**24-port vacuum manifold for solid-phase extraction**

**Who and why**
- Water, food and drug laboratories clean samples by drawing them through 6 ml sorbent cartridges. They need to run 24 at once, each under its own control.

**What it must do**
- 24 ports in straight rows, worked in sample order. Each opens, throttles, shuts and holds its setting.
- The user sees the liquid during a run.
- Vacuum is read from the front in steps of 5 kPa or finer, and trimmed by hand from 80 down to 30 kPa.
- Collects in round-bottomed tubes 11, 13 or 15 mm across and 75, 100 or 105 mm long. Each outlet reaches at least 3 mm into its tube. Changing tubes needs no tools.
- When opened, the wet outlets can be set down over a 25 mm high drip tray.
- Sample path: clear passage of at least 1.4 mm, flushed or replaced by hand, adding nothing to a trace analysis.

**What it must fit**
- Luer slip to ISO 80369-7: 6% taper, male tip 3.96 mm, female mouth 4.29 mm.
- Cartridges: body 14.2 mm, flange 15.5 mm with two ears, 25 mm over the ears.
- Pump of 30 l/min behind a trap; hose of 6 mm bore.

**Limits**
- Rated vacuum 80 kPa. A pump may reach 100 kPa by mistake; the manifold must not break.
- 5 to 40 °C. Water, methanol, ethanol, acetonitrile, ethyl acetate, hexane, dichloromethane. Washed by hand after each day's run, never autoclaved.
- Hood floor space 400 x 250 mm, spares apart. Mass up to 10 kg with spares.

**Business**
- 500 a year; factory cost up to 350 euros.
- We are a laboratory-equipment maker with general machining and assembly. The usual trade suppliers serve us: sheet metal, castings, plastics moulding and forming, rubber, glass, printing, extrusions, plating and catalogue parts.

---

**What 80 kPa does to a box**

The room's air presses on the lid with up to 0.08 MPa x 296 x 136 mm = 3.2 kN, and on the long walls just as hard per area. Against that, the hand loads are small: about 25 N to seat a cartridge and 45 N to push on the hose. So the vacuum sizes the tank and lid, while solvents and hands settle the rest.

**Fitting 24 ports into 400 mm**

| Layout | Result |
|---|---|
| One row of 24 at 20 mm pitch | 460 mm between end ports: too long |
| Ring of 24 | Compact and strong, but not straight rows |
| Two rows of 12 at 26 mm, ears free to point anywhere | Lid 338 + 2 x 27.5 = 393 mm: leaves only 7 mm for the hose at the tank's end |
| Two rows of 12 at 20 mm | Lid 338 mm: chosen |

At 20 mm the user must turn the cartridge ears 30 degrees or more off the row. The rows stand 34 mm apart. If all knobs faced forward, the rear ones would end 5 mm from the front valves, with no room for fingers. So each row's knobs face outward, and the user reaches round for the rear row.

The front row has a 31 mm gap in its middle. It makes room for a rack post: at an even 20 mm, the post's 16 mm clip would run into the 13 mm tubes.

**A tank to see through**

Acrylic and polycarbonate fail in dichloromethane, and so do most adhesives for a box of glass plates. I choose one pressed soda-lime piece, 296 x 136 x 174 mm, with 18 mm walls, 15.5 mm in the end walls' sunk panels. With all four edges held, a long wall would see 0.468 x 0.08 x 162² / 18² = 3.0 MPa. The rim is free, so I estimate 4.5 MPa, and 5.6 MPa at 100 kPa, still to be tested. A 15 mm wall would see 6.5 and 8.1 MPa, and annealed glass is usually allowed only about 7 MPa under lasting load. A 20 mm wall round the same room adds 0.8 kg and breaks the mass limit.

The tank stands in a PP tray, which keeps it off the bench.

**A lid that closes itself**

Clamps would add work and point loads on glass. The lid's 11 N makes first contact on 3 mm of closed-cell PE foam, and the vacuum then squeezes the foam by 1 mm. Solid rubber would hardly yield to 11 N.

The lid is 19 mm PP. Across its short span it sees about 0.7 x 0.08 x 118² / 19² = 2.2 MPa, or 3.6 MPa where a row of 8 mm holes leaves 60% of the section. At 12 mm thick that would be 9.0 MPa, too much for PP that must not creep. PTFE would resist solvents better, but it creeps more and costs more.

The tank's inside corners are R18 at the rear and R8 at the front, and the lid's channel follows them, so the lid drops in one way round only. Four 52 mm legs hang outside the glass. Set down on them, the lid holds its outlets, which end 17 mm below it, 35 mm above the bench.

**Throttling each port**

A screw-down needle valve takes several turns and doesn't show its state. A taper plug opens in a quarter turn, and its friction is meant to hold any setting. The cone is 4 mm across with a 1:25 taper, 0.08 mm tight and crossed by a 1.6 mm hole. Lugs stop it at both ends. It needs a film of silicone oil.

Stopcock, port fitting and needle join by Luer tapers, so stopcocks and needles pull off by hand.

**Reading and trimming the vacuum**

On the lid's end the gauge would bring the length to 398 mm and face sideways. On the front edge it faces the user. A stainless block carries both the gauge and the bleed valve, so one duct in the lid serves both.

The bleed knob's 45 degree seat closes on a steel cone. It opens 2 mm in two turns, and a greased O-ring keeps the setting.

**Tubes of three lengths**

Three posts with grooves every 10 mm take snap-on clips. A dimpled plate carries the tubes and a shelf guides them. Separate racks for each length would take more PTFE. Three shelves, one for each diameter, cost less. With the plate clipped in groove 2, 3 or 5, needles enter tubes of 105, 100 and 75 mm by about 7, 12 and 7 mm under full vacuum.

The platform below is 8 mm thick. A full rack is carried by its end posts, and a 5 mm platform would sag by up to about 4 mm; this one sags by about 4 x 5³ / 8³ = 1 mm.

**Getting waste out through glass**

The stainless barb passes through the glass's 13 mm hole inside a PTFE bush, so metal never touches glass. An EPDM washer on the dry side keeps the bush's flange pressed. The outlet sits above the floor's fillet so that this flange meets flat wall. The price is about 14 mm of waste left below the bore, some 0.35 l with the rack out.

**What 500 a year pays for**

Ports, needles, stopcock bodies and plugs come to 96 pieces a manifold, 48,000 a year. Turned at an assumed euro each, they would take over a quarter of the cost aim, so they are moulded. The large plates are too few to repay moulds.

| Pieces | Material | Process and what it asks |
|---|---|---|
| Tank | soda-lime glass | pressed, annealed, rim ground, outlet drilled: draft, even walls |
| Lid, tray | PP | milled from plate: round inside corners |
| Platform, dimple plate, shelves | PTFE | routed from 6 and 8 mm sheet |
| Posts; legs | PTFE; PP | turned from 10 mm rod |
| Ports, needles, stopcock bodies | PP medical | moulded to size: no seam along a seal |
| Plugs; clips | HDPE; PP | moulded |
| Barb, gauge block, bleed body | stainless 316 | turned from bar; block also milled |
| Bush; collar; bleed knob | PTFE; acetal; PVDF | turned |
| Gasket; washer | PE foam; EPDM | die cut |

Bought: gauge, O-ring, two PTFE port seals, screws and M5 studs.

**Putting it together**

1. Fit barb, bush, washer and collar to the tank, and stand it in the tray.
2. Screw the posts to the platform, add dimple plate, clips and shelf, and lower the rack in.
3. Fit the lid with ports, gasket, legs and needles, then the block, bleed valve and gauge.
4. Oil the plugs, snap them into their bodies and seat the stopcocks.
5. Lower the lid and test for leaks behind a shield.

**Against the brief**

| Target | Verdict |
|---|---|
| 24 ports in straight rows | Met: two rows of 12, worked from the left, front row first |
| Throttle, shut, hold a setting | To be tested, above all at the loosest fit; estimated 35 to 40 N mm to turn when oiled, at the middle fit |
| Liquid visible | Met: the tray hides the lowest 16 mm of the glass, up to 22 mm above the bench, and the tubes start about 62 mm above the bench |
| Gauge steps | Met: 2 kPa, facing front |
| Trim to 30 kPa | To be tested. The bleed's openings act like about 4 mm²; at 30 kPa they pass about 0.6 x 4 mm² x 185 m/s = 27 l/min of room air. A pump that still sweeps 30 l/min there takes 30 x 0.7 = 21 |
| Tube sizes, 3 mm entry, no tools | Met: 4.8 mm at worst, allowing 1 mm for weak vacuum and an estimated 1 mm for the loaded plate's sag |
| 25 mm drip tray | Met: 35 mm |
| Passage 1.4 mm | Met: 1.6 mm |
| Flushed or replaced by hand | Met: stopcocks and needles pull off, and the ports' 1.9 mm bores can be flushed in place |
| Nothing added to trace work | Missed: the plugs' silicone oil can reach samples. A solvent flush before use lessens this but may not end it. Before release the plugs must run dry, moulded in PFA instead of HDPE; their sealing, grip and traces have to be tested, and the resin costs more. Their fit has to be worked out first: at its loosest the present cone is only 0.08 - 0.075 = 0.005 mm tight, which may neither seal nor hold without oil |
| Luer, cartridge and hose fits | Sizes met; mouldings to be gauged |
| 80 kPa, and 100 kPa by mistake | To be tested: estimated 4.5 and 5.6 MPa in the glass. There is no relief valve, and annealed glass is usually allowed only about 7 MPa under lasting load. The estimate leaves out the drilled outlet hole: the stress there and at the free rim has to be worked out before release |
| Solvents and 5 to 40 °C | To be tested. PP and foam should bear a run, but not soaking. Daily washing by hand isn't shown: lid, rack and tank lift apart, but the gauge on the lid must stay dry, so a way to wash the lid has to be worked out |
| 400 x 250 mm | Met: 342 x 211 mm |
| 10 kg | Met: 9.5 kg |
| 350 euros | Not costed; moulded fittings and a PP lid serve it. Pieces, moulds and assembly have still to be priced and added up |

The model still has the oiled HDPE plugs.

design.py (build123d, millimetres) builds the pieces and their assembly, and ends with product, the parts list, where each made piece names the folder of its shop programs. Part 1 of 2:

FILE: design.py
"""24-port vacuum manifold for solid-phase extraction."""
from math import cos, radians, sin, tan

from build123d import *


VACUUM = 0.8  # bar under the room's air, the rating

# Threads, as (major diameter, pitch)
M1_6, M4, M5, M8F, M10F = (1.6, 0.35), (4, 0.7), (5, 0.8), (8, 1), (10, 1)
G18, UNF = (9.73, 0.907), (6.35, 0.907)  # G1/8 and 1/4-28
G18_DRILL, M4_DRILL, M5_DRILL, M4_CLEAR, M5_CLEAR = 8.8, 3.3, 4.2, 4.5, 5.5
M4_DEPTH, M5_DEPTH, DRILL_BEYOND, POINT = 16.5, 13, 2, 0.3  # blind threads, the hole past them and its point
HEAD_RATIO = 2.24  # an ISO 10642 head to its thread
RELIEF, LEAD = 1.5, 0.7  # a thread's relief groove and starting chamfer
EDGE, ROUND = 0.5, 2  # broken and rounded edges
TOOL_DRAFT = 0.22  # a side, over a moulded hub, handle or bore

# Luer slip, ISO 80369-7
LUER_TIP, LUER_MOUTH, LUER_TAPER, LUER_L = 3.96, 4.29, 0.06, 8
LUER_IN = 6  # seated so deep, the cone is 0.03 tight

# Tray
TRAY_L, TRAY_W, TRAY_H, TRAY_R = 314, 148, 22, 6
FOOT, FOOT_H = 20, 2
TRAY_FLOOR, POCKET_L, POCKET_W, POCKET_R = 6, 295, 135, 4.5  # the pocket for the glass

# Chamber: sizes at the rim
GLASS_L, GLASS_W, GLASS_H, GLASS_R = 296, 136, 174, 4
WALL, FLOOR_T, FLOOR_R, DRAFT, RIM_EDGE = 18, 12, 6, 0.5, 0.8
ROOM_L, ROOM_W = GLASS_L - 2 * WALL, GLASS_W - 2 * WALL
FRONT_R, REAR_R = 8, 18  # the rounder rear corners let the lid down one way round only
PANEL_W, PANEL_DEPTH, PANEL_Y = 53, 2.5, 30.5
OUTLET_Y, OUTLET_Z, OUTLET_D = -33, 34, 13
FLOOR_Z, RIM_Z, PANEL_T = TRAY_FLOOR + FLOOR_T, TRAY_FLOOR + GLASS_H, WALL - PANEL_DEPTH

# Outlet: it stands square to the drafted wall, and its places count from the wall's outside
BUSH_D, BUSH_T, SLEEVE_D, BUSH_BORE = 18, 2, 12.8, 10.1  # PTFE: the flange seals, the sleeve keeps steel off the glass
WASHER_D, WASHER_T, WASHER_SQUEEZE = 20, 3, 0.6  # on the dry side; keeps the flange pressed
HEAD_AF, HEAD_H = 17, 5.5
COLLAR_D, COLLAR_L = 21, 11
BARB_ROOT, BARB_CREST, BARB_PITCH, BARBS, BARB_BORE = 5.6, 6.6, 4, 3, 3.5  # for hose of 6 bore
TAIL_L = 15
SHANK_BORE, SHANK_BORE_TO = 5, 20
HEAD_AT, COLLAR_AT = -PANEL_T - BUSH_T, WASHER_T - WASHER_SQUEEZE
BUSH_L = COLLAR_AT - HEAD_AT  # the collar stops on the sleeve's end
SHANK_L = round(BUSH_L + COLLAR_L)
OUTLET = Plane((GLASS_L / 2 - PANEL_DEPTH - (RIM_Z - OUTLET_Z) * tan(radians(DRAFT)), OUTLET_Y, OUTLET_Z - TRAY_FLOOR),
               x_dir=(0, 1, 0), z_dir=(cos(radians(DRAFT)), 0, -sin(radians(DRAFT))))

# Lid
LID_L, LID_W, LID_T, LID_R = 338, 151, 19, 5
CHANNEL_DEPTH, CHANNEL_PLAY = 5, 1  # round the rim
GASKET_T, GASKET_SQUEEZE, GASKET_TIGHT = 3, 1, 0.4  # closed-cell PE of about 120 kg/m3
LID_Z = RIM_Z + GASKET_T - GASKET_SQUEEZE - CHANNEL_DEPTH  # as under full vacuum; vented, the lid lies 1 higher
PITCH, ROW_Y, PER_ROW, MIDDLE_GAP = 20, 17, 12, 31
HALF_ROW = PER_ROW // 2
ROWS = [(-MIDDLE_GAP / 2 - (HALF_ROW - 1) * PITCH, -ROW_Y, HALF_ROW), (MIDDLE_GAP / 2, -ROW_Y, HALF_ROW), (-(PER_ROW - 1) / 2 * PITCH, ROW_Y, PER_ROW)]
PORTS = [(x + i * PITCH, y) for x, y, count in ROWS for i in range(count)]
HUB_ROOM_D, HUB_ROOM_DEPTH = 8, 6  # takes the needle's hub
DUCT_D, DUCT_Y, DUCT_Z = 4, -42, 11  # from the chamber to the gauge
LEG_D, LEG_L = 10, 52
LEG_STUD = 22  # M5, half in the leg and half in the lid
LEGS = [(x, y) for y in (-62, 62) for x in (-159, 159)]

# Port fitting and needle
FLANGE_AF, FLANGE_H = 11, 3
HUB_D, HUB_H = 6.6, 9.5
PORT_THREAD_L, PORT_BORE = LID_T - HUB_ROOM_DEPTH, 1.9
LAND_D, LAND_L, LAND_TIGHT = 7, 3, 0.08  # a plug seal under the flange, tight in the reamed lid, which also locks the thread
NEEDLE_L, NEEDLE_TOP, NEEDLE_TIP, NEEDLE_WALL = 21, 6, 4.2, 0.95

# Stopcock: both pieces are moulded to size, and the plug goes in with a film of silicone oil
COCK_UP, COCK_DOWN, COCK_HUB_D, COCK_STEM_D, COCK_BORE = 11.5, 18, 6.4, 5.4, 1.6
BARREL_D, BARREL_BACK = 6, 6.5
DISC_D, DISC_FROM, DISC_TO = 15, 4.5, 8
PLUG_D, PLUG_TAPER, PLUG_TIGHT, BAND = 4, 0.04, 0.08, 2  # the cone seals over BAND to each side of the flow
CONE_TOLERANCE, TAIL_PLAY = 0.075, 0.05  # the plug's cone and its seat are each held so close; the tail runs free in the barrel
JOURNAL_D, ROOT_D = 4.4, 4.55  # the bore that steadies the plug's shank, and the shank at the handle
CATCH, CATCH_L, CATCH_W, SLIT = 0.35, 2.2, 2.2, 1.4  # two prongs snap out behind the barrel and hold the cone home
HANDLE_D, HANDLE_L, HANDLE_WALL = 12.4, 12, 1.3
RIM_W, RIM_H, TICK_L, TICK_W = 1, 0.5, 2.4, 0.9
LUG_ARC, LUG_H, LUG_PLAY, COCK_TURN = 60, 1.8, 0.25, 90  # quarter-turn stop
LUG_STARTS = (LUG_ARC / 2, LUG_ARC / 2 + 180)
COCK_Z = LID_Z + LID_T + HUB_H - LUER_IN + COCK_DOWN

# Cartridge, 6 ml
CARTRIDGE_D, CARTRIDGE_BORE, CARTRIDGE_L = 14.2, 12.4, 63
CARTRIDGE_FLANGE, CARTRIDGE_LIP, BED_Z, BED_H = 15.5, 1.2, 11, 10
EARS, EAR_D, EAR_TURN = 25, 8, 30  # two ears on the flange; turned 30 or more off the row, they clear their neighbours
LOADED = (1, 6, 7, 12)  # the ports that carry one

# Gauge block and gauge
BLOCK_L, BLOCK_W, BLOCK_H = 40, 25, 16
PILOT_D, PILOT_L, PILOT_TIGHT, PILOT_BORE, PILOT_HOLE = 8, 16, 0.08, 3.5, 18  # the block's spigot is a plug seal in the reamed lid
BLOCK_SCREW_X, BLOCK_SCREW_L = -14, 40  # holds the block on and level
GAUGE_STUD, GAUGE_TIP_D, GAUGE_TIP_L, BLEED_STUD = 8, 4, 2, 10  # G1/8
SEAL_D, SEAL_BORE, SEAL_T = 8, 4.2, 3  # EN 837: each stud's end crushes a PTFE washer on its port's flat floor
STAND_OFF = 1  # at the washer's first touch the shoulder is a turn clear of the block, so the dial is tightened until upright
GAUGE_PORT, BLEED_PORT = GAUGE_STUD - STAND_OFF + SEAL_T, BLEED_STUD - STAND_OFF + SEAL_T
GAUGE_D, GAUGE_DEPTH, GAUGE_NECK, GAUGE_SW = 43, 26, 8, 14
BEZEL_H, BEZEL_WALL, DIAL_D, DIAL_DEPTH, DIAL_T, WINDOW_T = 7, 1, 36, 6, 0.5, 1
SWEEP, DIAL_SCREW_L, DIAL_SCREWS = 254, 3, [(-3.7, -12.5), (3.7, -12.5)]
DIAL_Z = GAUGE_NECK + GAUGE_DEPTH - DIAL_DEPTH

# Bleed valve: the inner sizes count from the knob's open end
BLEED_AF, BLEED_HEX_L, KNOB_GAP = 13, 9, 2
KNOB_D, KNOB_L, VENT_D, VENT_AT, VENT_TILT = 15, 20, 2.5, 6.5, 25  # the vent goes through both walls, the far one
SKIRT_D, SKIRT_L, KNOB_THREAD, KNOB_DEPTH = 10.5, 8, 17, 18.5
SPIGOT_D, SPIGOT_TO = 10.3, 5.3
KNOB_RING, CORD, RING_W, RING_AT, RING_ROOT = 8, 1.5, 2, 3.5, 7.8  # a greased O-ring, squeezed 10%, brakes the knob outside the seat
SEAT_D, CONE_D, NECK_D, NECK_TO, THREAD_TO = 9.4, 9, 6.4, 11, 16  # the knob's seat shuts on the body's cone, both at 45 degrees
CROSS_D, CROSS_AT, BLEED_BORE = 2, 10, 3.2  # the air enters the body between cone and thread
KNOB_Z = BLEED_HEX_L + KNOB_GAP
NOSE_Z = KNOB_Z + THREAD_TO
BLEED_OPEN, BLEED_OFF = 720, 2880  # degrees: wide open, and off its thread

# Rack
PLATE_L, PLATFORM_W, PLATFORM_T, PLATE_R, PLATE_REAR_R = 252, 92, 8, 4, 14
SOLE_R = 3  # rounds the platform's lower edge, so that the floor's fillet centres it
NOTCH_X, NOTCH_Y = 117.5, -19.5  # passes the outlet's head, on which a rack that is the wrong way round stops
SHELF_W, SHELF_T = 70, 6
TUBE_HOLES = {11: 11.5, 13: 13.5, 15: 15.5}  # a shelf for each size of tube
# The dimple plate carries the tubes. It is stowed on the platform, and is set on three more clips so that the needles enter them:
# in groove 2 for tubes 105 long (7 in), groove 3 for 100 (12 in)
DIMPLE_T, DIMPLE_R, DIMPLE_DEPTH = 6, 6, 1.2
POST_SCREW_L, POST_SCREW_SUNK, POST_THREAD = 20, 0.3, 14  # M5 from below
POST_D, POST_L, POST_HOLE = 10, 99, 10.5
POSTS = [(-118, 2), (0, -27), (118, 2)]  # the rack is lifted by the two end posts, in line with its weight
GROOVE_D, GROOVE_W, GROOVE_PITCH, GROOVES, GROOVE_FIRST = 7.5, 2.2, 10, 8, 19
GROOVE_ZS = [GROOVE_FIRST + i * GROOVE_PITCH for i in range(GROOVES)]
CLIP_D, CLIP_T = 16, 2
CLIP_PLAY, CLIP_CATCH, CLIP_THROAT_L, CLIP_FLARE = 0.1, 0.4, 2.5, 9.5
POST_Z = FLOOR_Z + PLATFORM_T
CLIP_Z = POST_Z + GROOVE_ZS[5]
SPARES_X, SPARES_Y = 136, 113  # the spare clips and shelves lie behind the tray

UP = (Align.CENTER, Align.CENTER, Align.MIN)
DOWN = (Align.CENTER, Align.CENTER, Align.MAX)


def revolved(profile, arc=360):
    """A body of revolution about z from a list of (radius, z)."""
    with BuildPart() as body:
        with BuildSketch(Plane.XZ):
            Polygon(*profile, align=None)
        revolve(axis=Axis.Z, revolution_arc=arc)
    return body.part


def ring(bore, outside, low, high, arc=360):
    return revolved([(bore / 2, low), (outside / 2, low), (outside / 2, high), (bore / 2, high)], arc)


def cone(low_r, high_r, low, high):
    return revolved([(0, low), (low_r, low), (high_r, high), (0, high)])


def luer_cone(tip):
    """Male Luer that points down, from its root to its tip."""
    return [((LUER_TIP + LUER_TAPER * LUER_L) / 2, tip + LUER_L), (LUER_TIP / 2, tip)]


def luer_socket(mouth):
    """Female Luer that opens upward, from its floor to its mouth."""
    return [((LUER_MOUTH - LUER_TAPER * LUER_L) / 2, mouth - LUER_L), (LUER_MOUTH / 2, mouth)]


def stud(thread, length):
    """A threaded stud under z = 0, from its tip to the end of its relief."""
    r, root = thread[0] / 2, thread[0] / 2 - LEAD
    return [(root, -length), (r, LEAD - length), (r, -RELIEF), (root, -RELIEF), (root, 0)]


def tapped(thread, drill, depth, beyond=DRILL_BEYOND, point=POINT):
    """The room of a blind thread and its drilled hole, along +z."""
    r, hole = thread[0] / 2, depth + beyond
    return revolved([(0, 0), (r, 0), (r, depth), (drill / 2, depth), (drill / 2, hole), (0, hole + point * drill)])


def rod(d, length, thread_depth):
    """A leg or post, tapped M5 at z = 0."""
    with BuildPart() as body:
        Cylinder(d / 2, length, align=UP)
        chamfer(body.edges().group_by(Axis.Z)[-1], 2 * EDGE)
        add(tapped(M5, M5_DRILL, thread_depth), mode=Mode.SUBTRACT)
    return body.part


def corners(length, width, front_r, rear_r, grow=0):
    """A centred rectangle as (x, y, radius), clockwise from the rear right."""
    x, y = length / 2 + grow, width / 2 + grow
    return [(x, y, rear_r + grow), (x, -y, front_r + grow), (-x, -y, front_r + grow), (-x, y, rear_r + grow)]


def rounded(points):
    with BuildSketch() as outline:
        Polygon(*[(x, y) for x, y, _ in points[::-1]], align=None)
        for x, y, r in points:
            fillet(outline.vertices().sort_by_distance((x, y, 0))[0], r)
    return outline.sketch


def hexagon(across_flats, low, high):
    with BuildPart() as prism:
        with BuildSketch(Plane.XY.offset(low)):
            RegularPolygon(across_flats / 2, 6, major_radius=False)
        extrude(amount=high - low)
    return prism.part


def glass_outline():
    with BuildSketch() as outline:
        RectangleRounded(GLASS_L, GLASS_W, GLASS_R)
        with GridLocations(GLASS_L + 2 * PANEL_DEPTH, 2 * PANEL_Y, 2, 2):
            SlotOverall(PANEL_W, 4 * PANEL_DEPTH, rotation=90, mode=Mode.SUBTRACT)
        fillet([v for v in outline.vertices() if abs(abs(v.X) - GLASS_L / 2) < 0.01 and abs(v.Y) < PANEL_Y + PANEL_W / 2], GLASS_R)
    return outline.sketch


def make_pressing():
    """The chamber before its outlet is drilled."""
    with BuildPart() as glass:
        with BuildSketch(Plane.XY.offset(GLASS_H)):
            add(glass_outline())
        extrude(amount=-GLASS_H)
        draft(glass.faces().filter_by(lambda f: abs(f.normal_at().Z) < 0.5), Plane.XY.offset(GLASS_H), -DRAFT)
        fillet(glass.edges().group_by(Axis.Z)[0], ROUND)
        with BuildPart(mode=Mode.SUBTRACT) as room:
            with BuildSketch(Plane.XY.offset(GLASS_H)):
                add(rounded(corners(ROOM_L, ROOM_W, FRONT_R, REAR_R)))
            extrude(amount=FLOOR_T - GLASS_H)
            draft(room.faces().filter_by(lambda f: abs(f.normal_at().Z) < 0.5), Plane.XY.offset(GLASS_H), -DRAFT)
            fillet(room.edges().group_by(Axis.Z)[0], FLOOR_R)
        chamfer(glass.edges().group_by(Axis.Z)[-1], RIM_EDGE)
    return glass.part


def make_chamber():
    with BuildPart() as chamber:
        add(make_pressing())
        with Locations(OUTLET, OUTLET.offset(-PANEL_T).reverse()):
            CounterSinkHole(OUTLET_D / 2, OUTLET_D / 2 + EDGE, PANEL_T, 90)
    return chamber.part


def make_tray():
    with BuildPart() as tray:
        with BuildSketch():
            RectangleRounded(TRAY_L, TRAY_W, TRAY_R)
        extrude(amount=TRAY_H)
        fillet(tray.edges().group_by(Axis.Z)[-1], ROUND)
        with BuildSketch():  # relieved between the four feet
            Rectangle(TRAY_L, TRAY_W - 2 * FOOT)
            Rectangle(TRAY_L - 2 * FOOT, TRAY_W)
        extrude(amount=FOOT_H, mode=Mode.SUBTRACT)
        with BuildSketch(Plane.XY.offset(TRAY_FLOOR)):
            RectangleRounded(POCKET_L, POCKET_W, POCKET_R)
        extrude(amount=TRAY_H, mode=Mode.SUBTRACT)
    return tray.part


def barb_outline():
    """From the head to the tip."""
    r, tip = M10F[0] / 2, SHANK_L + TAIL_L
    points = [(r, 0), (r, SHANK_L - LEAD), (r - LEAD, SHANK_L), (BARB_ROOT / 2, SHANK_L)]
    for i in range(BARBS, 0, -1):
        foot = tip - i * BARB_PITCH
        points += [(BARB_ROOT / 2, foot), (BARB_CREST / 2, foot + 0.6), (BARB_CREST / 2, foot + 1)]
    return points + [(BARB_ROOT / 2, tip)]


def make_barb():
    with BuildPart() as barb:
        add(hexagon(HEAD_AF, -HEAD_H, 0))
        add(cone(HEAD_AF / 2 - EDGE, HEAD_AF / 2 - EDGE + HEAD_H, -HEAD_H, 0), mode=Mode.INTERSECT)  # chamfer
        add(revolved([(0, 0), *barb_outline(), (0, SHANK_L + TAIL_L)]))
        Hole(BARB_BORE / 2)
        add(ring(0, SHANK_BORE, -HEAD_H, SHANK_BORE_TO), mode=Mode.SUBTRACT)
    return barb.part


def make_bush():
    with BuildPart() as bush:
        Cylinder(BUSH_D / 2, BUSH_T, align=UP)
        Cylinder(SLEEVE_D / 2, BUSH_L, align=UP)
        Hole(BUSH_BORE / 2)
    return bush.part


def make_washer():
    with BuildPart() as washer:
        Cylinder(WASHER_D / 2, WASHER_T, align=UP)
        Hole(OUTLET_D / 2)
    return washer.part


def make_collar():
    with BuildPart() as collar:
        Cylinder(COLLAR_D / 2, COLLAR_L, align=UP)
        chamfer(collar.edges().group_by(Axis.Z)[-1], 2 * EDGE)
        Hole(M10F[0] / 2)
    return collar.part


def channel_walls(tight=0):
    """The outer and the inner wall, which follow the glass."""
    play = CHANNEL_PLAY + tight
    return corners(GLASS_L, GLASS_W, GLASS_R, GLASS_R, play), corners(ROOM_L, ROOM_W, FRONT_R, REAR_R, -play)


def channel_outline(tight=0):
    outer, inner = channel_walls(tight)
    with BuildSketch() as channel:
        add(rounded(outer))
        add(rounded(inner), mode=Mode.SUBTRACT)
    return channel.sketch


def make_lid():
    with BuildPart() as lid:
        with BuildSketch():
            RectangleRounded(LID_L, LID_W, LID_R)
        extrude(amount=LID_T)
        fillet(lid.edges().group_by(Axis.Z)[-1], ROUND)
        chamfer(lid.edges().group_by(Axis.Z)[0], EDGE)
        extrude(channel_outline(), amount=CHANNEL_DEPTH, mode=Mode.SUBTRACT)
        with Locations(*PORTS):
            Cylinder(UNF[0] / 2, LID_T, align=UP, mode=Mode.SUBTRACT)
            Cylinder(HUB_ROOM_D / 2, HUB_ROOM_DEPTH, align=UP, mode=Mode.SUBTRACT)
            with Locations((0, 0, LID_T)):
                Cylinder(LAND_D / 2, LAND_L + EDGE, align=DOWN, mode=Mode.SUBTRACT)
        with Locations(*LEGS):
            add(tapped(M5, M5_DRILL, M5_DEPTH), mode=Mode.SUBTRACT)
        with Locations((0, DUCT_Y)):
            Cylinder(DUCT_D / 2, DUCT_Z + DUCT_D / 2 + 1, align=UP, mode=Mode.SUBTRACT)
        with Locations(Location((0, -LID_W / 2, DUCT_Z), (-90, 0, 0))):
            add(revolved([(0, 0), (PILOT_D / 2 + EDGE, 0), (PILOT_D / 2, EDGE), (PILOT_D / 2, PILOT_HOLE), (0, PILOT_HOLE + POINT * PILOT_D)]), mode=Mode.SUBTRACT)
            Cylinder(DUCT_D / 2, LID_W / 2 + DUCT_Y, align=UP, mode=Mode.SUBTRACT)
        with Locations(Location((BLOCK_SCREW_X, -LID_W / 2, DUCT_Z), (-90, 0, 0))):
            add(tapped(M4, M4_DRILL, M4_DEPTH), mode=Mode.SUBTRACT)
    return lid.part


def make_gasket():
    with BuildPart() as gasket:
        extrude(channel_outline(GASKET_TIGHT), amount=GASKET_T)
    return gasket.part


def make_leg():
    return rod(LEG_D, LEG_L, M5_DEPTH)


def make_leg_stud():
    return ring(0, M5[0], -LEG_STUD, 0)


def countersunk_screw(thread, length):
    """ISO 10642, the top of its head at z = 0."""
    r, head = thread[0] / 2, HEAD_RATIO * thread[0] / 2
    with BuildPart() as screw:
        add(revolved([(0, 0), (head, 0), (r, r - head), (r, EDGE - length), (r - EDGE, -length), (0, -length)]))
        add(hexagon(1.2 * r, -r, 0), mode=Mode.SUBTRACT)
    return screw.part


def make_port():
    tip, r = -PORT_THREAD_L - LUER_L, UNF[0] / 2
    with BuildPart() as port:
        add(hexagon(FLANGE_AF, 0, FLANGE_H))
        add(cone(FLANGE_AF / 2 + 2 * FLANGE_H - EDGE, FLANGE_AF / 2 - EDGE, 0, FLANGE_H), mode=Mode.INTERSECT)  # sloping shoulder
        add(cone(HUB_D / 2, HUB_D / 2 - TOOL_DRAFT, FLANGE_H, HUB_H))
        add(revolved([(0, 0), ((LAND_D + LAND_TIGHT) / 2, 0), ((LAND_D + LAND_TIGHT / 2) / 2, EDGE - LAND_L), (r, -LAND_L),
                      (r, LEAD - PORT_THREAD_L), (r - LEAD, -PORT_THREAD_L), *luer_cone(tip), (0, tip)]))
        add(revolved([(0, tip), (PORT_BORE / 2 + TOOL_DRAFT, tip), (PORT_BORE / 2, HUB_H - LUER_L), *luer_socket(HUB_H), (0, HUB_H)]), mode=Mode.SUBTRACT)
    return port.part


def make_needle():
    return revolved([(NEEDLE_TOP / 2, 0), (NEEDLE_TIP / 2, -NEEDLE_L), (NEEDLE_TIP / 2 - NEEDLE_WALL, -NEEDLE_L), *luer_socket(0)])


def seat(z, tight=0):
    """A point of the stopcock's cone, z from the flow toward the handle."""
    return (PLUG_D + tight + PLUG_TAPER * z) / 2, z


def seat_core():
    """The body's bore: the cone, then the journal."""
    return revolved([(0, -BARREL_BACK), seat(-BARREL_BACK), seat(BAND), (JOURNAL_D / 2, BAND + EDGE), ((JOURNAL_D + TOOL_DRAFT / 2) / 2, DISC_TO), (0, DISC_TO)])


def make_stopcock_body():
    """The flow runs along z; the plug lies along y, its handle toward -y."""
    with BuildPart() as body:
        add(cone(COCK_HUB_D / 2, COCK_HUB_D / 2 - TOOL_DRAFT, 0, COCK_UP))
        add(revolved([(0, 0), (COCK_STEM_D / 2, 0), *luer_cone(-COCK_DOWN), (0, -COCK_DOWN)]))
        with Locations(Plane.XZ):
            add(ring(0, BARREL_D, -BARREL_BACK, DISC_FROM))
            add(cone(BARREL_D / 2, DISC_D / 2, DISC_FROM, DISC_FROM + EDGE))
            add(ring(0, DISC_D, DISC_FROM + EDGE, DISC_TO))
            add(seat_core(), mode=Mode.SUBTRACT)
            for start in LUG_STARTS:  # the lugs' pockets, which leave two ribs as stops
                add(ring(COCK_HUB_D, HANDLE_D + 2 * LUG_PLAY, DISC_TO - LUG_H - LUG_PLAY, DISC_TO, COCK_TURN + LUG_ARC), rotation=(0, 0, start), mode=Mode.SUBTRACT)
        add(revolved([(0, -COCK_DOWN), (COCK_BORE / 2 + TOOL_DRAFT, -COCK_DOWN), (COCK_BORE / 2, 0), (COCK_BORE / 2, COCK_UP - LUER_L),
                      *luer_socket(COCK_UP), (0, COCK_UP)]), mode=Mode.SUBTRACT)
    return body.part


def make_stopcock_plug():
    """Along z, handle up; the cross hole, the slit and the two ticks lie along x."""
    skirt, face, end, fork = DISC_TO + LUG_PLAY, DISC_TO + HANDLE_L, -BARREL_BACK - CATCH_L, -BAND - EDGE
    ceiling, tail = face - RIM_H - HANDLE_WALL, seat(-BARREL_BACK, -TAIL_PLAY)[0]
    outside, inside, dish = HANDLE_D / 2, HANDLE_D / 2 - HANDLE_WALL, HANDLE_D / 2 - TOOL_DRAFT - RIM_W
    with BuildPart() as plug:
        add(revolved([(0, end), (tail - CATCH, end), (tail + CATCH, -BARREL_BACK - EDGE), (tail + CATCH, -BARREL_BACK), (0, -BARREL_BACK)]))  # catches
        Box(CATCH_W, HANDLE_D, -2 * end, mode=Mode.INTERSECT)
        add(cone(outside, outside - TOOL_DRAFT, skirt, face))  # handle, hollow from behind
        add(cone(inside, inside - TOOL_DRAFT, skirt, ceiling), mode=Mode.SUBTRACT)
        add(revolved([(0, end), (tail - CATCH, end), (tail, -BARREL_BACK), seat(fork, -TAIL_PLAY), seat(-BAND, PLUG_TIGHT), seat(BAND, PLUG_TIGHT),
                      (ROOT_D / 2, ceiling), (0, ceiling)]))  # tail, cone and shank
        fillet(plug.edges().filter_by_position(Axis.Z, ceiling, ceiling), EDGE)
        with BuildSketch(Plane.YZ), Locations((0, end)):  # parts the tail into two prongs
            Trapezoid(SLIT, fork - end, 89, align=(Align.CENTER, Align.MIN))
        extrude(amount=PLUG_D, both=True, mode=Mode.SUBTRACT)
        with BuildSketch(Plane.XY.offset(face)):  # leaves the rim and the ticks standing
            Circle(dish)
            with PolarLocations(dish, 2):
                Rectangle(2 * TICK_L, TICK_W, mode=Mode.SUBTRACT)
        extrude(amount=-RIM_H, mode=Mode.SUBTRACT)
        for start in LUG_STARTS:
            add(ring(2 * inside, HANDLE_D, DISC_TO - LUG_H, skirt, LUG_ARC), rotation=(0, 0, start))
        Cylinder(COCK_BORE / 2, HANDLE_D, rotation=(0, 90, 0), mode=Mode.SUBTRACT)
    return plug.part


def make_cartridge():
    top, r = BED_Z + CARTRIDGE_L, CARTRIDGE_D / 2
    with BuildPart() as cartridge:
        with BuildSketch(Plane.XY.offset(top)):
            Circle(CARTRIDGE_FLANGE / 2)
            with PolarLocations((EARS - EAR_D) / 2, 2):
                Circle(EAR_D / 2)
            make_hull()
            Circle(CARTRIDGE_BORE / 2, mode=Mode.SUBTRACT)
        extrude(amount=-CARTRIDGE_LIP)
        add(revolved([(r, top), (r, BED_Z - EDGE), (LUER_MOUTH / 2 + EDGE, LUER_L + EDGE), *luer_cone(0), (PORT_BORE / 2, 0), (PORT_BORE / 2, BED_Z - 1.5),
                      (CARTRIDGE_BORE / 2, BED_Z), (CARTRIDGE_BORE / 2, top)]))
    return cartridge.part


def make_sorbent():
    """The bed with its two frits."""
    with BuildPart() as bed:
        with Locations((0, 0, BED_Z)):
            Cylinder(CARTRIDGE_BORE / 2, BED_H, align=UP)
    return bed.part


def pilot_outline():
    """The block's spigot, from its tip to the face that lies on the lid."""
    r = (PILOT_D + PILOT_TIGHT) / 2
    return [(r - EDGE, -PILOT_L), (r, 3 * EDGE - PILOT_L), (r, 0)]


def make_block():
    """The lid lies at -z, the gauge at +z, the bleed valve at +x."""
    with BuildPart() as block:
        with BuildSketch():
            RectangleRounded(BLOCK_L, BLOCK_H, 2 * EDGE)
        extrude(amount=BLOCK_W)
        add(revolved([(0, -PILOT_L), *pilot_outline(), (0, 0)]))
        for mouth, depth, to in ((Location((0, 0, BLOCK_W), (180, 0, 0)), GAUGE_PORT, BLOCK_W + PILOT_L),
                                 (Location((BLOCK_L / 2, 0, BLOCK_W / 2), (0, -90, 0)), BLEED_PORT, BLOCK_L / 2)):
            with Locations(mouth):
                add(tapped(G18, G18_DRILL, depth - RELIEF, RELIEF, 0), mode=Mode.SUBTRACT)
                Cylinder(PILOT_BORE / 2, to, align=UP, mode=Mode.SUBTRACT)
        with Locations((BLOCK_SCREW_X, 0, BLOCK_W)):
            CounterSinkHole(M4_CLEAR / 2, HEAD_RATIO * M4[0] / 2, counter_sink_angle=90)
    return block.part


def make_port_seal():
    return ring(SEAL_BORE, SEAL_D, 0, SEAL_T)


def bleed_outline():
    """From the hexagon to the nose, without the O-ring's groove."""
    r = M8F[0] / 2
    on_cone = [(d / 2, SKIRT_L + (SEAT_D - d) / 2) for d in (CONE_D, NECK_D)]
    points = [(SPIGOT_D / 2, -KNOB_GAP), (SPIGOT_D / 2, SPIGOT_TO), (CONE_D / 2, SPIGOT_TO), *on_cone, (NECK_D / 2, NECK_TO), (r, NECK_TO + M8F[1]),
              (r, THREAD_TO - LEAD), (r - LEAD, THREAD_TO)]
    return [(radius, KNOB_Z + z) for radius, z in points]


def make_bleed_body():
    with BuildPart() as body:
        add(revolved([(0, -BLEED_STUD), *stud(G18, BLEED_STUD), *bleed_outline(), (0, NOSE_Z)]))
        add(hexagon(BLEED_AF, 0, BLEED_HEX_L))
        add(ring(RING_ROOT, KNOB_D, KNOB_Z + RING_AT - RING_W / 2, KNOB_Z + RING_AT + RING_W / 2), mode=Mode.SUBTRACT)
        Hole(BLEED_BORE / 2)
        with Locations((0, 0, BLEED_HEX_L)):
            Cylinder(DUCT_D / 2, BLEED_HEX_L + BLEED_STUD, align=DOWN, mode=Mode.SUBTRACT)
        with Locations((0, 0, KNOB_Z + CROSS_AT)):
            Cylinder(CROSS_D / 2, KNOB_D, rotation=(90, 0, 0), mode=Mode.SUBTRACT)
    return body.part


def knob_bore():
    """From the open end to the thread: the O-ring's lead-in, the skirt and the seat."""
    r = M8F[0] / 2
    return [(SKIRT_D / 2 + EDGE, 0), (SKIRT_D / 2, 2 * EDGE), (SKIRT_D / 2, SKIRT_L), (SEAT_D / 2, SKIRT_L), (r, SKIRT_L + SEAT_D / 2 - r)]


def make_bleed_knob():
    with BuildPart() as knob:
        Cylinder(KNOB_D / 2, KNOB_L, align=UP)
        chamfer(knob.edges().filter_by(GeomType.CIRCLE), EDGE)
        add(revolved([(0, 0), *knob_bore(), (0, KNOB_THREAD)]), mode=Mode.SUBTRACT)
        add(tapped(M8F, M8F[0] - M8F[1], KNOB_THREAD, KNOB_DEPTH - KNOB_THREAD, 0), mode=Mode.SUBTRACT)
        with BuildSketch(Plane.XZ), Locations((0, VENT_AT)):
            Circle(VENT_D / 2)
        extrude(amount=KNOB_D, both=True, mode=Mode.SUBTRACT)
    return knob.part


def make_o_ring():
    with BuildPart() as o_ring:
        Torus((KNOB_RING + CORD) / 2, CORD / 2)
    return o_ring.part


def make_gauge_stem():
    with BuildPart() as stem:
        Box(GAUGE_SW, GAUGE_SW, GAUGE_NECK, align=UP)
        Cylinder(G18[0] / 2, GAUGE_STUD, align=DOWN)
        chamfer(stem.edges().group_by(Axis.Z)[0], EDGE)
        Cylinder(GAUGE_TIP_D / 2, GAUGE_STUD + GAUGE_TIP_L, align=DOWN)
        Cylinder(GAUGE_TIP_D / 4, GAUGE_STUD + GAUGE_TIP_L, align=DOWN, mode=Mode.SUBTRACT)
    return stem.part


def make_gauge_case():
    with BuildPart() as case:
        add(ring(0, GAUGE_D - 2 * BEZEL_WALL, GAUGE_NECK, GAUGE_NECK + GAUGE_DEPTH - BEZEL_WALL - WINDOW_T))
        fillet(case.edges().group_by(Axis.Z)[0], ROUND)
        add(ring(0, DIAL_D + 1, DIAL_Z - DIAL_T, GAUGE_NECK + GAUGE_DEPTH), mode=Mode.SUBTRACT)
        with Locations(*[(x, y, DIAL_Z) for x, y in DIAL_SCREWS]):
            Hole(M1_6[0] / 2, 2 * DIAL_SCREW_L)
    return case.part


def make_gauge_bezel():
    top = GAUGE_NECK + GAUGE_DEPTH
    with BuildPart() as bezel:
        add(ring(DIAL_D, GAUGE_D, top - BEZEL_H, top))
        fillet(bezel.edges().group_by(Axis.Z)[-1].sort_by(SortBy.RADIUS)[-1], ROUND)
        add(ring(0, GAUGE_D - 2 * BEZEL_WALL, top - BEZEL_H, top - BEZEL_WALL), mode=Mode.SUBTRACT)
    return bezel.part


def make_gauge_window():
    top = GAUGE_NECK + GAUGE_DEPTH - BEZEL_WALL
    return ring(0, GAUGE_D - 2 * BEZEL_WALL, top - WINDOW_T, top)


def make_gauge_dial():
    with BuildPart() as dial:
        with BuildSketch(Plane.XY.offset(DIAL_Z)):
            Circle(DIAL_D / 2 + 0.5)
            with PolarLocations(DIAL_D / 2 - 2, 51, 90 - SWEEP / 2, SWEEP, endpoint=True):
                Rectangle(1.4, 0.25, mode=Mode.SUBTRACT)
            with PolarLocations(DIAL_D / 2 - 2.6, 6, 90 - SWEEP / 2, SWEEP, endpoint=True):
                Rectangle(2.6, 0.5, mode=Mode.SUBTRACT)
            with Locations(*DIAL_SCREWS):
                Circle(M1_6[0] / 2 + 0.1, mode=Mode.SUBTRACT)
        extrude(amount=-DIAL_T)
    return dial.part


def make_gauge_screw():
    with BuildPart() as screw:
        Cylinder(1.6, 1, align=UP)
        fillet(screw.edges().group_by(Axis.Z)[-1], 0.6)
        with Locations((0, 0, 1)):
            Box(4, 0.5, 1, mode=Mode.SUBTRACT)
        Cylinder(M1_6[0] / 2, DIAL_SCREW_L, align=DOWN)
    return screw.part


def make_gauge_pointer():
    with BuildPart() as pointer:
        with BuildSketch(Plane.XY.offset(DIAL_Z + 1.5)):
            Circle(2.2)
            Polygon((-1.1, -8.5), (1.1, -8.5), (0.2, 15.5), (-0.2, 15.5), align=None, rotation=-SWEEP / 2)
        extrude(amount=0.5)
        add(ring(0, 2, DIAL_Z, DIAL_Z + 2.5))
    return pointer.part


def plate_corners():
    """The platform's and the dimple plate's outline, notched at the front right."""
    rear_right, (x, y, r), *left = corners(PLATE_L, PLATFORM_W, PLATE_R, PLATE_REAR_R)
    return [rear_right, (x, NOTCH_Y, r), (NOTCH_X, NOTCH_Y, r), (NOTCH_X, y, r), *left]


def make_platform():
    with BuildPart() as platform:
        extrude(rounded(plate_corners()), amount=PLATFORM_T)
        fillet(platform.edges().group_by(Axis.Z)[0], SOLE_R)
        with Locations(*[Location((x, y, 0), (180, 0, 0)) for x, y in POSTS]):
            CounterSinkHole(M5_CLEAR / 2, HEAD_RATIO * M5[0] / 2 + POST_SCREW_SUNK, counter_sink_angle=90)
    return platform.part


def make_dimple_plate():
    with BuildPart() as plate:
        extrude(rounded(plate_corners()), amount=DIMPLE_T)
        with Locations(*POSTS):
            Hole(POST_HOLE / 2)
        with Locations(*[(x, y, DIMPLE_T - DIMPLE_DEPTH + DIMPLE_R) for x, y in PORTS]):
            Sphere(DIMPLE_R, mode=Mode.SUBTRACT)
    return plate.part


def make_shelf(tube=13):
    with BuildPart() as shelf:
        with BuildSketch():
            RectangleRounded(PLATE_L, SHELF_W, PLATE_R)
            with Locations(*POSTS):
                Circle(POST_HOLE / 2, mode=Mode.SUBTRACT)
        extrude(amount=SHELF_T)
        with Locations((0, 0, SHELF_T)), Locations(*PORTS):
            CounterSinkHole(TUBE_HOLES[tube] / 2, TUBE_HOLES[tube] / 2 + EDGE, counter_sink_angle=90)
    return shelf.part


def make_post():
    with BuildPart() as post:
        add(rod(POST_D, POST_L, POST_THREAD))
        with Locations(*[(0, 0, z) for z in GROOVE_ZS]):
            add(ring(GROOVE_D, POST_D, 0, GROOVE_W), mode=Mode.SUBTRACT)
    return post.part


def make_clip():
    """Its mouth opens toward +y."""
    throat, r = GROOVE_D / 2 - CLIP_CATCH, CLIP_D / 2
    with BuildPart() as clip:
        with BuildSketch():
            Circle(r)
            Circle((GROOVE_D + CLIP_PLAY) / 2, mode=Mode.SUBTRACT)
            Polygon((throat, 0), (throat, CLIP_THROAT_L), (CLIP_FLARE / 2, r), (-CLIP_FLARE / 2, r), (-throat, CLIP_THROAT_L), (-throat, 0),
                    align=None, mode=Mode.SUBTRACT)
        extrude(amount=CLIP_T)
    return clip.part

if __name__ == "__main__":
    along_x, to_front = Rot(0, 90, 0), Rot(90, 0, 0)
    axis_z, block_y = LID_Z + DUCT_Z, -(LID_W + BLOCK_W) / 2
    outlet = Pos(0, 0, TRAY_FLOOR) * OUTLET.location
    block = Pos(0, -LID_W / 2, axis_z) * to_front
    gauge = block * Pos(0, 0, BLOCK_W + STAND_OFF)
    bleed = Pos(BLOCK_L / 2 + STAND_OFF, block_y, axis_z) * along_x
    knob = bleed * Pos(0, 0, KNOB_Z) * Rot(0, 0, VENT_TILT)
    ports = [Pos(x, y, LID_Z + LID_T) for x, y in PORTS]
    cocks = [Pos(x, y, COCK_Z) * Rot(0, 0, 0 if y < 0 else 180) for x, y in PORTS]
    seats = [cocks[n - 1] * Pos(0, 0, COCK_UP - LUER_IN) * Rot(0, 0, EAR_TURN) for n in LOADED]
    clips = [Pos(x, y, CLIP_Z) for x, y in POSTS] + [Pos(SPARES_X, SPARES_Y + i * PITCH) for i in (-1, 0, 1)]
    seal, leg, post, clip, port, needle = make_port_seal(), make_leg(), make_post(), make_clip(), make_port(), make_needle()
    cock_body, plug, cartridge, sorbent, screw = make_stopcock_body(), make_stopcock_plug(), make_cartridge(), make_sorbent(), make_gauge_screw()
    leg_stud, post_screw = make_leg_stud(), countersunk_screw(M5, POST_SCREW_L)
    assembly = Compound(children=[
        Pos() * make_tray(),  # Tray-1
        Pos(0, 0, TRAY_FLOOR) * make_chamber(),  # Chamber-1
        outlet * Pos(0, 0, HEAD_AT) * Rot(0, 0, 90) * make_barb(),  # Hose barb-1
        outlet * Pos(0, 0, HEAD_AT) * make_bush(),  # Barb bush-1
        outlet * Pos(0, 0, -WASHER_SQUEEZE) * make_washer(),  # Barb washer-1
        outlet * Pos(0, 0, COLLAR_AT) * make_collar(),  # Barb collar-1
        Pos(0, 0, FLOOR_Z) * make_platform(),  # Platform-1
        *[Pos(x, y, POST_Z) * post for x, y in POSTS],  # Post
        *[Pos(x, y, FLOOR_Z + POST_SCREW_SUNK) * Rot(180, 0, 0) * post_screw for x, y in POSTS],  # Post screw
        Pos(0, 0, POST_Z) * make_dimple_plate(),  # Dimple plate-1
        *[place * clip for place in clips],  # Clip
        Pos(0, 0, CLIP_Z + CLIP_T) * make_shelf(),  # Shelf-1
        Pos(0, SPARES_Y, 0) * make_shelf(11),  # Shelf 11-1
        Pos(0, SPARES_Y, SHELF_T) * make_shelf(15),  # Shelf 15-1
        Pos(0, 0, LID_Z) * make_lid(),  # Lid-1
        Pos(0, 0, RIM_Z - GASKET_SQUEEZE) * make_gasket(),  # Gasket-1
        *[Pos(x, y, LID_Z) * Rot(180, 0, 0) * leg for x, y in LEGS],  # Leg
        *[Pos(x, y, LID_Z + LEG_STUD / 2) * leg_stud for x, y in LEGS],  # Leg stud
        *[place * port for place in ports],  # Port fitting
        *[place * Pos(0, 0, LUER_IN - LUER_L - PORT_THREAD_L) * needle for place in ports],  # Needle
        *[place * cock_body for place in cocks],  # Stopcock body
        *[place * to_front * plug for place in cocks],  # Stopcock plug
        *[place * cartridge for place in seats],  # Cartridge
        *[place * sorbent for place in seats],  # Sorbent bed
        block * make_block(),  # Gauge block-1
        *[place * Pos(0, 0, -length - SEAL_T) * seal for place, length in ((gauge, GAUGE_STUD), (bleed, BLEED_STUD))],  # Port seal
        block * Pos(BLOCK_SCREW_X, 0, BLOCK_W) * countersunk_screw(M4, BLOCK_SCREW_L),  # Block screw-1
        bleed * make_bleed_body(),  # Bleed body-1
        knob * Pos(0, 0, RING_AT) * make_o_ring(),  # O-ring-1
        knob * make_bleed_knob(),  # Bleed knob-1
        gauge * make_gauge_stem(),  # Gauge stem-1
        gauge * make_gauge_case(),  # Gauge case-1
        gauge * make_gauge_bezel(),  # Gauge bezel-1
        gauge * make_gauge_window(),  # Gauge window-1
        gauge * make_gauge_dial(),  # Gauge dial-1
        *[gauge * Pos(x, y, DIAL_Z) * screw for x, y in DIAL_SCREWS],  # Gauge dial screw
        gauge * make_gauge_pointer(),  # Gauge pointer-1
    ])

    def copies(name, count):
        return [f"{name}-{n + 1}" for n in range(count)]

    def made(name, material, finish, *threads):
        return {name: {"folder": name.lower().replace(" ", "_"), "material": material, "finish": finish, **({"threads": threads} if threads else {})}}

    def thread(size, male, start, end):
        start, end = [[0, 0, p] if isinstance(p, (int, float)) else p for p in (start, end)]
        return {"male": male, "d": size[0], "pitch": size[1], "from": start, "to": end}

    def move(name, kind, on, at, axis, high, **more):
        return {"name": name, "type": kind, "on": on, "moves": name, "at": at, "axis": axis, "range": [0, high], **more}

    def put(names, way, travel):
        return {"put": [names] if isinstance(names, str) else names, "from": way, "travel": travel}

    white, milky, steel = "#eeede6 plastic", "#e2e1d8 plastic", "stainless steel"
    gauge_name = "back-entry vacuum gauge 40 with bright bezel, -1 to 0 bar, G1/8"
    cartridge_name = "SPE cartridge 6 ml, 500 mg, Luer tip, flange with two ears"
    count, numbers = len(PORTS), range(1, len(PORTS) + 1)
    gauge_fixed = ["Gauge stem-1", "Gauge case-1", "Gauge bezel-1", "Gauge window-1", "Gauge dial-1", *copies("Gauge dial screw", 2)]
    spares = ["Shelf 11-1", "Shelf 15-1", *copies("Clip", 6)[3:]]
    up, down, left, right, front, back = [0, 0, 1], [0, 0, -1], [-1, 0, 0], [1, 0, 0], [0, -1, 0], [0, 1, 0]
    outward, knob_x, lift = list(OUTLET.z_dir), knob.position.X, CLIP_Z - POST_Z - DIMPLE_T
    first_x, spare_x = PORTS[0][0], PORTS[1][0]
    cone_limits = [-CONE_TOLERANCE / 2, CONE_TOLERANCE / 2]
    hose_end = list((outlet * Pos(0, 0, HEAD_AT + SHANK_L + TAIL_L - 1)).position)
    knob_grip, cartridge_grip = [knob_x + KNOB_L - 6, block_y, axis_z], [first_x, -ROW_Y, COCK_Z + CARTRIDGE_L]

    product = {
        "name": "24-port SPE vacuum manifold with gauge",
        "yearly": 500,
        "pieces": {
            **made("Tray", "PP", white),
            **made("Chamber", "soda-lime glass", "clear"),
            **made("Hose barb", "stainless steel 316", steel, thread(M10F, True, SHANK_L - COLLAR_L - 2, SHANK_L)),
            **made("Barb bush", "PTFE", white),
            **made("Barb washer", "rubber EPDM", "black rubber"),
            **made("Barb collar", "acetal (POM)", "black plastic", thread(M10F, False, 0, COLLAR_L)),
            **made("Platform", "PTFE", white),
            **made("Post", "PTFE", white, thread(M5, False, 0, POST_THREAD)),
            **made("Dimple plate", "PTFE", white),
            **made("Clip", "PP", white),
            **made("Shelf", "PTFE", white),
            **made("Shelf 11", "PTFE", white),
            **made("Shelf 15", "PTFE", white),
            **made("Lid", "PP", white, *[thread(UNF, False, [x, y, HUB_ROOM_DEPTH], [x, y, LID_T - LAND_L - EDGE]) for x, y in PORTS],
                   *[thread(M5, False, [x, y, 0], [x, y, M5_DEPTH]) for x, y in LEGS],
                   thread(M4, False, [BLOCK_SCREW_X, -LID_W / 2, DUCT_Z], [BLOCK_SCREW_X, M4_DEPTH - LID_W / 2, DUCT_Z])),
            **made("Gasket", "foam", "white foam"),
            **made("Leg", "PP", white, thread(M5, False, 0, M5_DEPTH)),
            **made("Port fitting", "PP medical", milky, thread(UNF, True, -PORT_THREAD_L, -LAND_L)),
            **made("Needle", "PP medical", milky),
            **made("Stopcock body", "PP medical", milky),
            **made("Stopcock plug", "HDPE", milky),
            **made("Gauge block", "stainless steel 316", steel, thread(G18, False, BLOCK_W, BLOCK_W - GAUGE_PORT + RELIEF),
                   thread(G18, False, [BLOCK_L / 2, 0, BLOCK_W / 2], [BLOCK_L / 2 - BLEED_PORT + RELIEF, 0, BLOCK_W / 2])),
            **made("Bleed body", "stainless steel 316", steel, thread(G18, True, -BLEED_STUD, -RELIEF), thread(M8F, True, KNOB_Z + NECK_TO, NOSE_Z)),
            **made("Bleed knob", "PVDF", white, thread(M8F, False, knob_bore()[-1][1], KNOB_THREAD)),
            "O-ring": {"bought": f"ORING {KNOB_RING}x{CORD}", "material": "rubber FKM"},
            "Port seal": {"bought": f"gauge sealing washer G1/8, PTFE, {SEAL_D} x {SEAL_BORE} x {SEAL_T}", "material": "PTFE", "finish": white, "grams": 0.25},
            "Block screw": {"bought": f"ISO10642 M4x{BLOCK_SCREW_L}", "material": "stainless steel 316", "finish": steel},
            "Post screw": {"bought": f"ISO10642 M5x{POST_SCREW_L}", "material": "stainless steel 316", "finish": steel},
            "Leg stud": {"bought": f"ROD M5x{LEG_STUD}", "material": "stainless steel 316", "finish": steel},
            "Gauge stem": {"bought": gauge_name, "material": "brass", "finish": "brass", "grams": 23, "threads": [thread(G18, True, 0, -GAUGE_STUD)]},
            "Gauge case": {"bought": gauge_name, "material": "mild steel S235", "finish": "black paint", "grams": 40,
                           "threads": [thread(M1_6, False, [x, y, DIAL_Z - DIAL_T], [x, y, DIAL_Z - 2 * DIAL_SCREW_L]) for x, y in DIAL_SCREWS]},
            "Gauge bezel": {"bought": gauge_name, "material": "mild steel S235", "finish": "chrome", "grams": 5},
            "Gauge window": {"bought": gauge_name, "material": "acrylic", "finish": "clear", "grams": 1.5},
            "Gauge dial": {"bought": gauge_name, "material": "aluminium", "finish": "white paint", "grams": 1.5},
            "Gauge dial screw": {"bought": gauge_name, "material": "brass", "finish": "chrome", "threads": [thread(M1_6, True, 0, -DIAL_SCREW_L)]},
            "Gauge pointer": {"bought": gauge_name, "material": "aluminium", "finish": "black paint", "grams": 0.15},
            "Cartridge": {"bought": cartridge_name, "material": "PP medical", "finish": "clear", "grams": 2.6, "prop": True},
            "Sorbent bed": {"bought": cartridge_name, "material": "porous PE and silica", "finish": "white plastic", "grams": 0.7, "prop": True},
        },
        "bodies": {
            "base": ["Tray-1", "Chamber-1", "Hose barb-1", "Barb bush-1", "Barb washer-1", "Barb collar-1"],
            "rack": ["Platform-1", *copies("Post", 3), *copies("Post screw", 3)],
            **{f"clip {n}": [f"Clip-{n}"] for n in (1, 2, 3)},
            "dimple plate": ["Dimple plate-1"],
            "shelf": ["Shelf-1"],
            "spare shelf": ["Shelf 15-1"],
            "lid": ["Lid-1", "Gasket-1", *copies("Leg", 4), *copies("Port fitting", count), *copies("Needle", count), *copies("Stopcock body", count),
                    *copies("Leg stud", 4), "Gauge block-1", *copies("Port seal", 2), "Block screw-1", "Bleed body-1", "O-ring-1", *gauge_fixed],
            "bleed": ["Bleed knob-1"],
            "pointer": ["Gauge pointer-1"],
            **{f"cock {n}": [f"Stopcock plug-{n}"] for n in numbers},
            **{f"cartridge {n}": [f"Cartridge-{n}", f"Sorbent bed-{n}"] for n in range(1, len(LOADED) + 1)},
        },
        "joins": [
            ["Chamber-1", "Tray-1", "rests"], ["Gauge bezel-1", "Gauge case-1", "crimp"], ["Gasket-1", "Lid-1", "press"], ["Gauge block-1", "Lid-1", "press"],
            *[[f"Stopcock plug-{n}", f"Stopcock body-{n}", "snap"] for n in numbers],
            *[[f"Clip-{n}", f"Post-{n}", "snap"] for n in (1, 2, 3)],
            *[[f"{name}-{n}", f"Port fitting-{n}", "press"] for name in ("Needle", "Stopcock body") for n in numbers],  # Luer tapers that twist off by hand
        ],
        "beside": spares,
        "tolerances": {"Stopcock body": {"features": [{"at": [PLUG_D / 2, 0, 0], "size": cone_limits}]},
                       "Stopcock plug": {"features": [{"at": [0, (PLUG_D + PLUG_TIGHT) / 2, 0], "size": cone_limits}]}},
        "joints": [
            move("lid", "slide", "base", [0, 0, RIM_Z], up, 200, loose=True),
            move("rack", "slide", "base", [0, 0, FLOOR_Z], up, 165, loose=True, after={"lid": 200}),
            move("shelf", "slide", "rack", [0, 0, CLIP_Z], up, 30, loose=True, after={"lid": 200, "rack": 165}),  # lifts off; its clips set it from 50 lower to 20 higher
            move("spare shelf", "slide", "base", [0, SPARES_Y, SHELF_T], up, 30, loose=True),
            move("dimple plate", "slide", "rack", [0, 0, POST_Z], up, lift, loose=True, after={"lid": 200, "rack": 165}),
            *[move(f"clip {n}", "slide", "rack", [x, y, CLIP_Z], front, 12, loose=True, after={"lid": 200, "rack": 165, "shelf": 10}, holds_by=[f"Clip-{n}", f"Post-{n}"])
              for n, (x, y) in enumerate(POSTS, 1)],
            move("bleed", "screw", "lid", [knob_x, block_y, axis_z], right, BLEED_OFF, pitch=M8F[1], comes_out=True, holds_by=["O-ring-1", "Bleed knob-1"]),
            move("pointer", "hinge", "lid", list(gauge.position), front, SWEEP, holds_by="load"),  # a Bourdon tube in the gauge drives and returns it
            *[move(f"cock {n}", "hinge", "lid", [x, y, COCK_Z], front if y < 0 else back, COCK_TURN, holds_by=[f"Stopcock plug-{n}", f"Stopcock body-{n}"])
              for n, (x, y) in zip(numbers, PORTS)],
            *[move(f"cartridge {n + 1}", "slide", "lid", list(place.position), up, 20, loose=True, holds_by=[f"Cartridge-{n + 1}", f"Stopcock body-{LOADED[n]}"])
              for n, place in enumerate(seats)],
        ],
        "stops": [{"joint": "bleed", "at": 0, "between": ["Bleed knob-1", "Bleed body-1"]},
                  *[{"joint": f"cock {n}", "at": end, "between": [f"Stopcock plug-{n}", f"Stopcock body-{n}"]} for n in numbers for end in (0, COCK_TURN)]],
        "order": [
            {"put": ["Tray-1"]},
            {"group": "tank", "steps": [
                {"put": ["Chamber-1"]},
                {"group": "outlet", "steps": [{"put": ["Hose barb-1"]}, put("Barb bush-1", outward, 48)]},
                {"put": ["@outlet"], "path": [list(OUTLET.z_dir * -50), [0, 0, 160]]},
                put("Barb washer-1", outward, 35), put("Barb collar-1", outward, 35)]},
            put("@tank", up, 30),
            {"group": "rack", "steps": [
                {"put": ["Platform-1"]}, put(copies("Post", 3), up, 15), put(copies("Post screw", 3), down, 25),
                put("Dimple plate-1", up, 110), put(copies("Clip", 3), front, 60), put("Shelf-1", up, 35)]},
            put("@rack", up, 170),
            {"group": "cover", "steps": [
                {"put": ["Lid-1"]}, put(copies("Port fitting", count), up, 25), put("Gasket-1", down, 10), put(copies("Leg stud", 4), down, 15),
                put(copies("Leg", 4), down, 15), put(copies("Needle", count), down, 60),
                put("Gauge block-1", front, 20), put("Block screw-1", front, 45), put("Port seal-1", front, 15), put("Port seal-2", right, 15),
                {"group": "valve", "steps": [{"put": ["Bleed body-1"]}, put("O-ring-1", right, 20), put("Bleed knob-1", right, 22)]},
                put("@valve", right, 15), put([*gauge_fixed, "Gauge pointer-1"], front, 15),
                *[step for n, (x, y) in zip(numbers, PORTS) for step in (
                    {"group": f"stopcock {n}", "steps": [{"put": [f"Stopcock body-{n}"]}, put(f"Stopcock plug-{n}", front if y < 0 else back, 20)]},
                    put(f"@stopcock {n}", up, 15))]]},
            put("@cover", up, 60),
            *[put([f"Cartridge-{n}", f"Sorbent bed-{n}"], up, 15) for n in range(1, len(LOADED) + 1)],
            *[put(name, up, 15) for name in spares],
        ],
        "show": [
            {"move": {"lid": 60, "bleed": BLEED_OPEN}, "seconds": 1},
            {"move": {"lid": 0}, "seconds": 1},
            {"move": {"bleed": 0, "pointer": 170}, "seconds": 1.2},
            {"move": {"pointer": 140, **{f"cock {n}": COCK_TURN for n in LOADED}}, "seconds": 1},
            {"move": {"pointer": 170, **{f"cock {n}": 0 for n in LOADED}}, "seconds": 1},
            {"move": {"bleed": BLEED_OPEN, "pointer": 0}, "seconds": 1},
        ],
        "spec": {
            "size": [342, None, None], "grams": 9500, "bar": -VACUUM,
            "mates": [["Stopcock body-2", "luer female"], ["Stopcock body-2", "luer male"], ["Port fitting-2", "luer female"],
                      ["Port fitting-2", "luer male"], ["Needle-2", "luer female"], ["Shelf-1", "13x100 hole"], ["Gauge block-1", "G1/8"]],
            "wetted": ["Stopcock body-1", "Stopcock plug-1", "Port fitting-1", "Needle-1", "Chamber-1", "Platform-1", "Dimple plate-1", "Shelf-1", "Post-1",
                       "Clip-1", "Post screw-1", "Hose barb-1", "Barb bush-1", "Lid-1", "Gasket-1"],
            "meets": ["water", "ethanol", "methanol", "acetonitrile", "ethyl acetate", "hexane", "dichloromethane"], "range_c": [5, 40],
            "loads": [{"in": "Chamber-1", "bar": -VACUUM}],
            "flows": [
                {"of": "air", "bar": -VACUUM, "in": [spare_x, -ROW_Y, COCK_Z + COCK_UP - 1], "out": hose_end,
                 "open": {"cock 2": COCK_TURN}, "shut": {"cock 2": 0}, "bore": 1.5},
                {"of": "air", "bar": -VACUUM, "in": list((knob * Pos(0, 1 - KNOB_D / 2, VENT_AT)).position), "out": hose_end,
                 "open": {"bleed": BLEED_OPEN}, "shut": {"bleed": 0}, "bore": 1}],
            "acts": [
                {"act": "spring clamp: pull a shelf clip", "joint": "clip 2", "from": 0, "to": 12, "grip": "Clip-2", "at": [CLIP_D / 2 - 1, POSTS[1][1], CLIP_Z + 1],
                 "hold": "Post-2", "by": [["Clip-2", "Post-2"]], "curve": [[0, 0], [0.6, 10], [2, 4], [4, 0.2], [12, 0]], "source": "worked"},
                {"act": "lift: raise the dimple plate to its groove", "joint": "dimple plate", "from": 0, "to": GROOVE_ZS[2] + CLIP_T, "grip": "Dimple plate-1",
                 "at": [0, PLATFORM_W / 2 - 4, POST_Z + DIMPLE_T / 2], "hold": "Platform-1", "by": [], "curve": [[0, 2.9], [GROOVE_ZS[2] + CLIP_T, 2.9]], "source": "worked"},
                {"act": "tube from hole", "mate": "13x100", "grip": "Shelf-1", "at": [spare_x, -ROW_Y, FLOOR_Z + POST_L], "hold": "Platform-1",
                 "by": [], "curve": [[0, 0.15], [80, 0.15]], "source": "worked"},
                {"act": "lift: lower the rack", "joint": "rack", "from": 165, "to": 0, "grip": "Post-1", "at": [*POSTS[0], FLOOR_Z + POST_L],
                 "hold": "Chamber-1", "by": [], "curve": [[165, -9.2], [0, -9.2]], "source": "worked"},
                {"act": "lift: fit the lid", "joint": "lid", "from": 60, "to": 0, "grip": "Lid-1", "at": [LID_L / 2 - 10, 0, LID_Z + LID_T / 2],
                 "hold": "Chamber-1", "by": [], "curve": [[60, -11], [0, -11]], "source": "worked"},
                {"act": "hose on barb", "mate": "hose 6 mm", "grip": "Hose barb-1", "at": hose_end, "hold": "Chamber-1",
                 "by": ["hose stretching over the crests"], "curve": [[0, 0], [3, 20], [7, 30], [11, 38], [TAIL_L, 45]], "source": "worked"},
                {"act": "luer slip: seat a cartridge", "joint": "cartridge 1", "from": 20, "to": 0, "grip": "Cartridge-1", "at": cartridge_grip,
                 "hold": "Lid-1", "by": [["Cartridge-1", "Stopcock body-1"]], "curve": [[20, 0], [0.5, 0], [0, 25]], "source": "worked"},
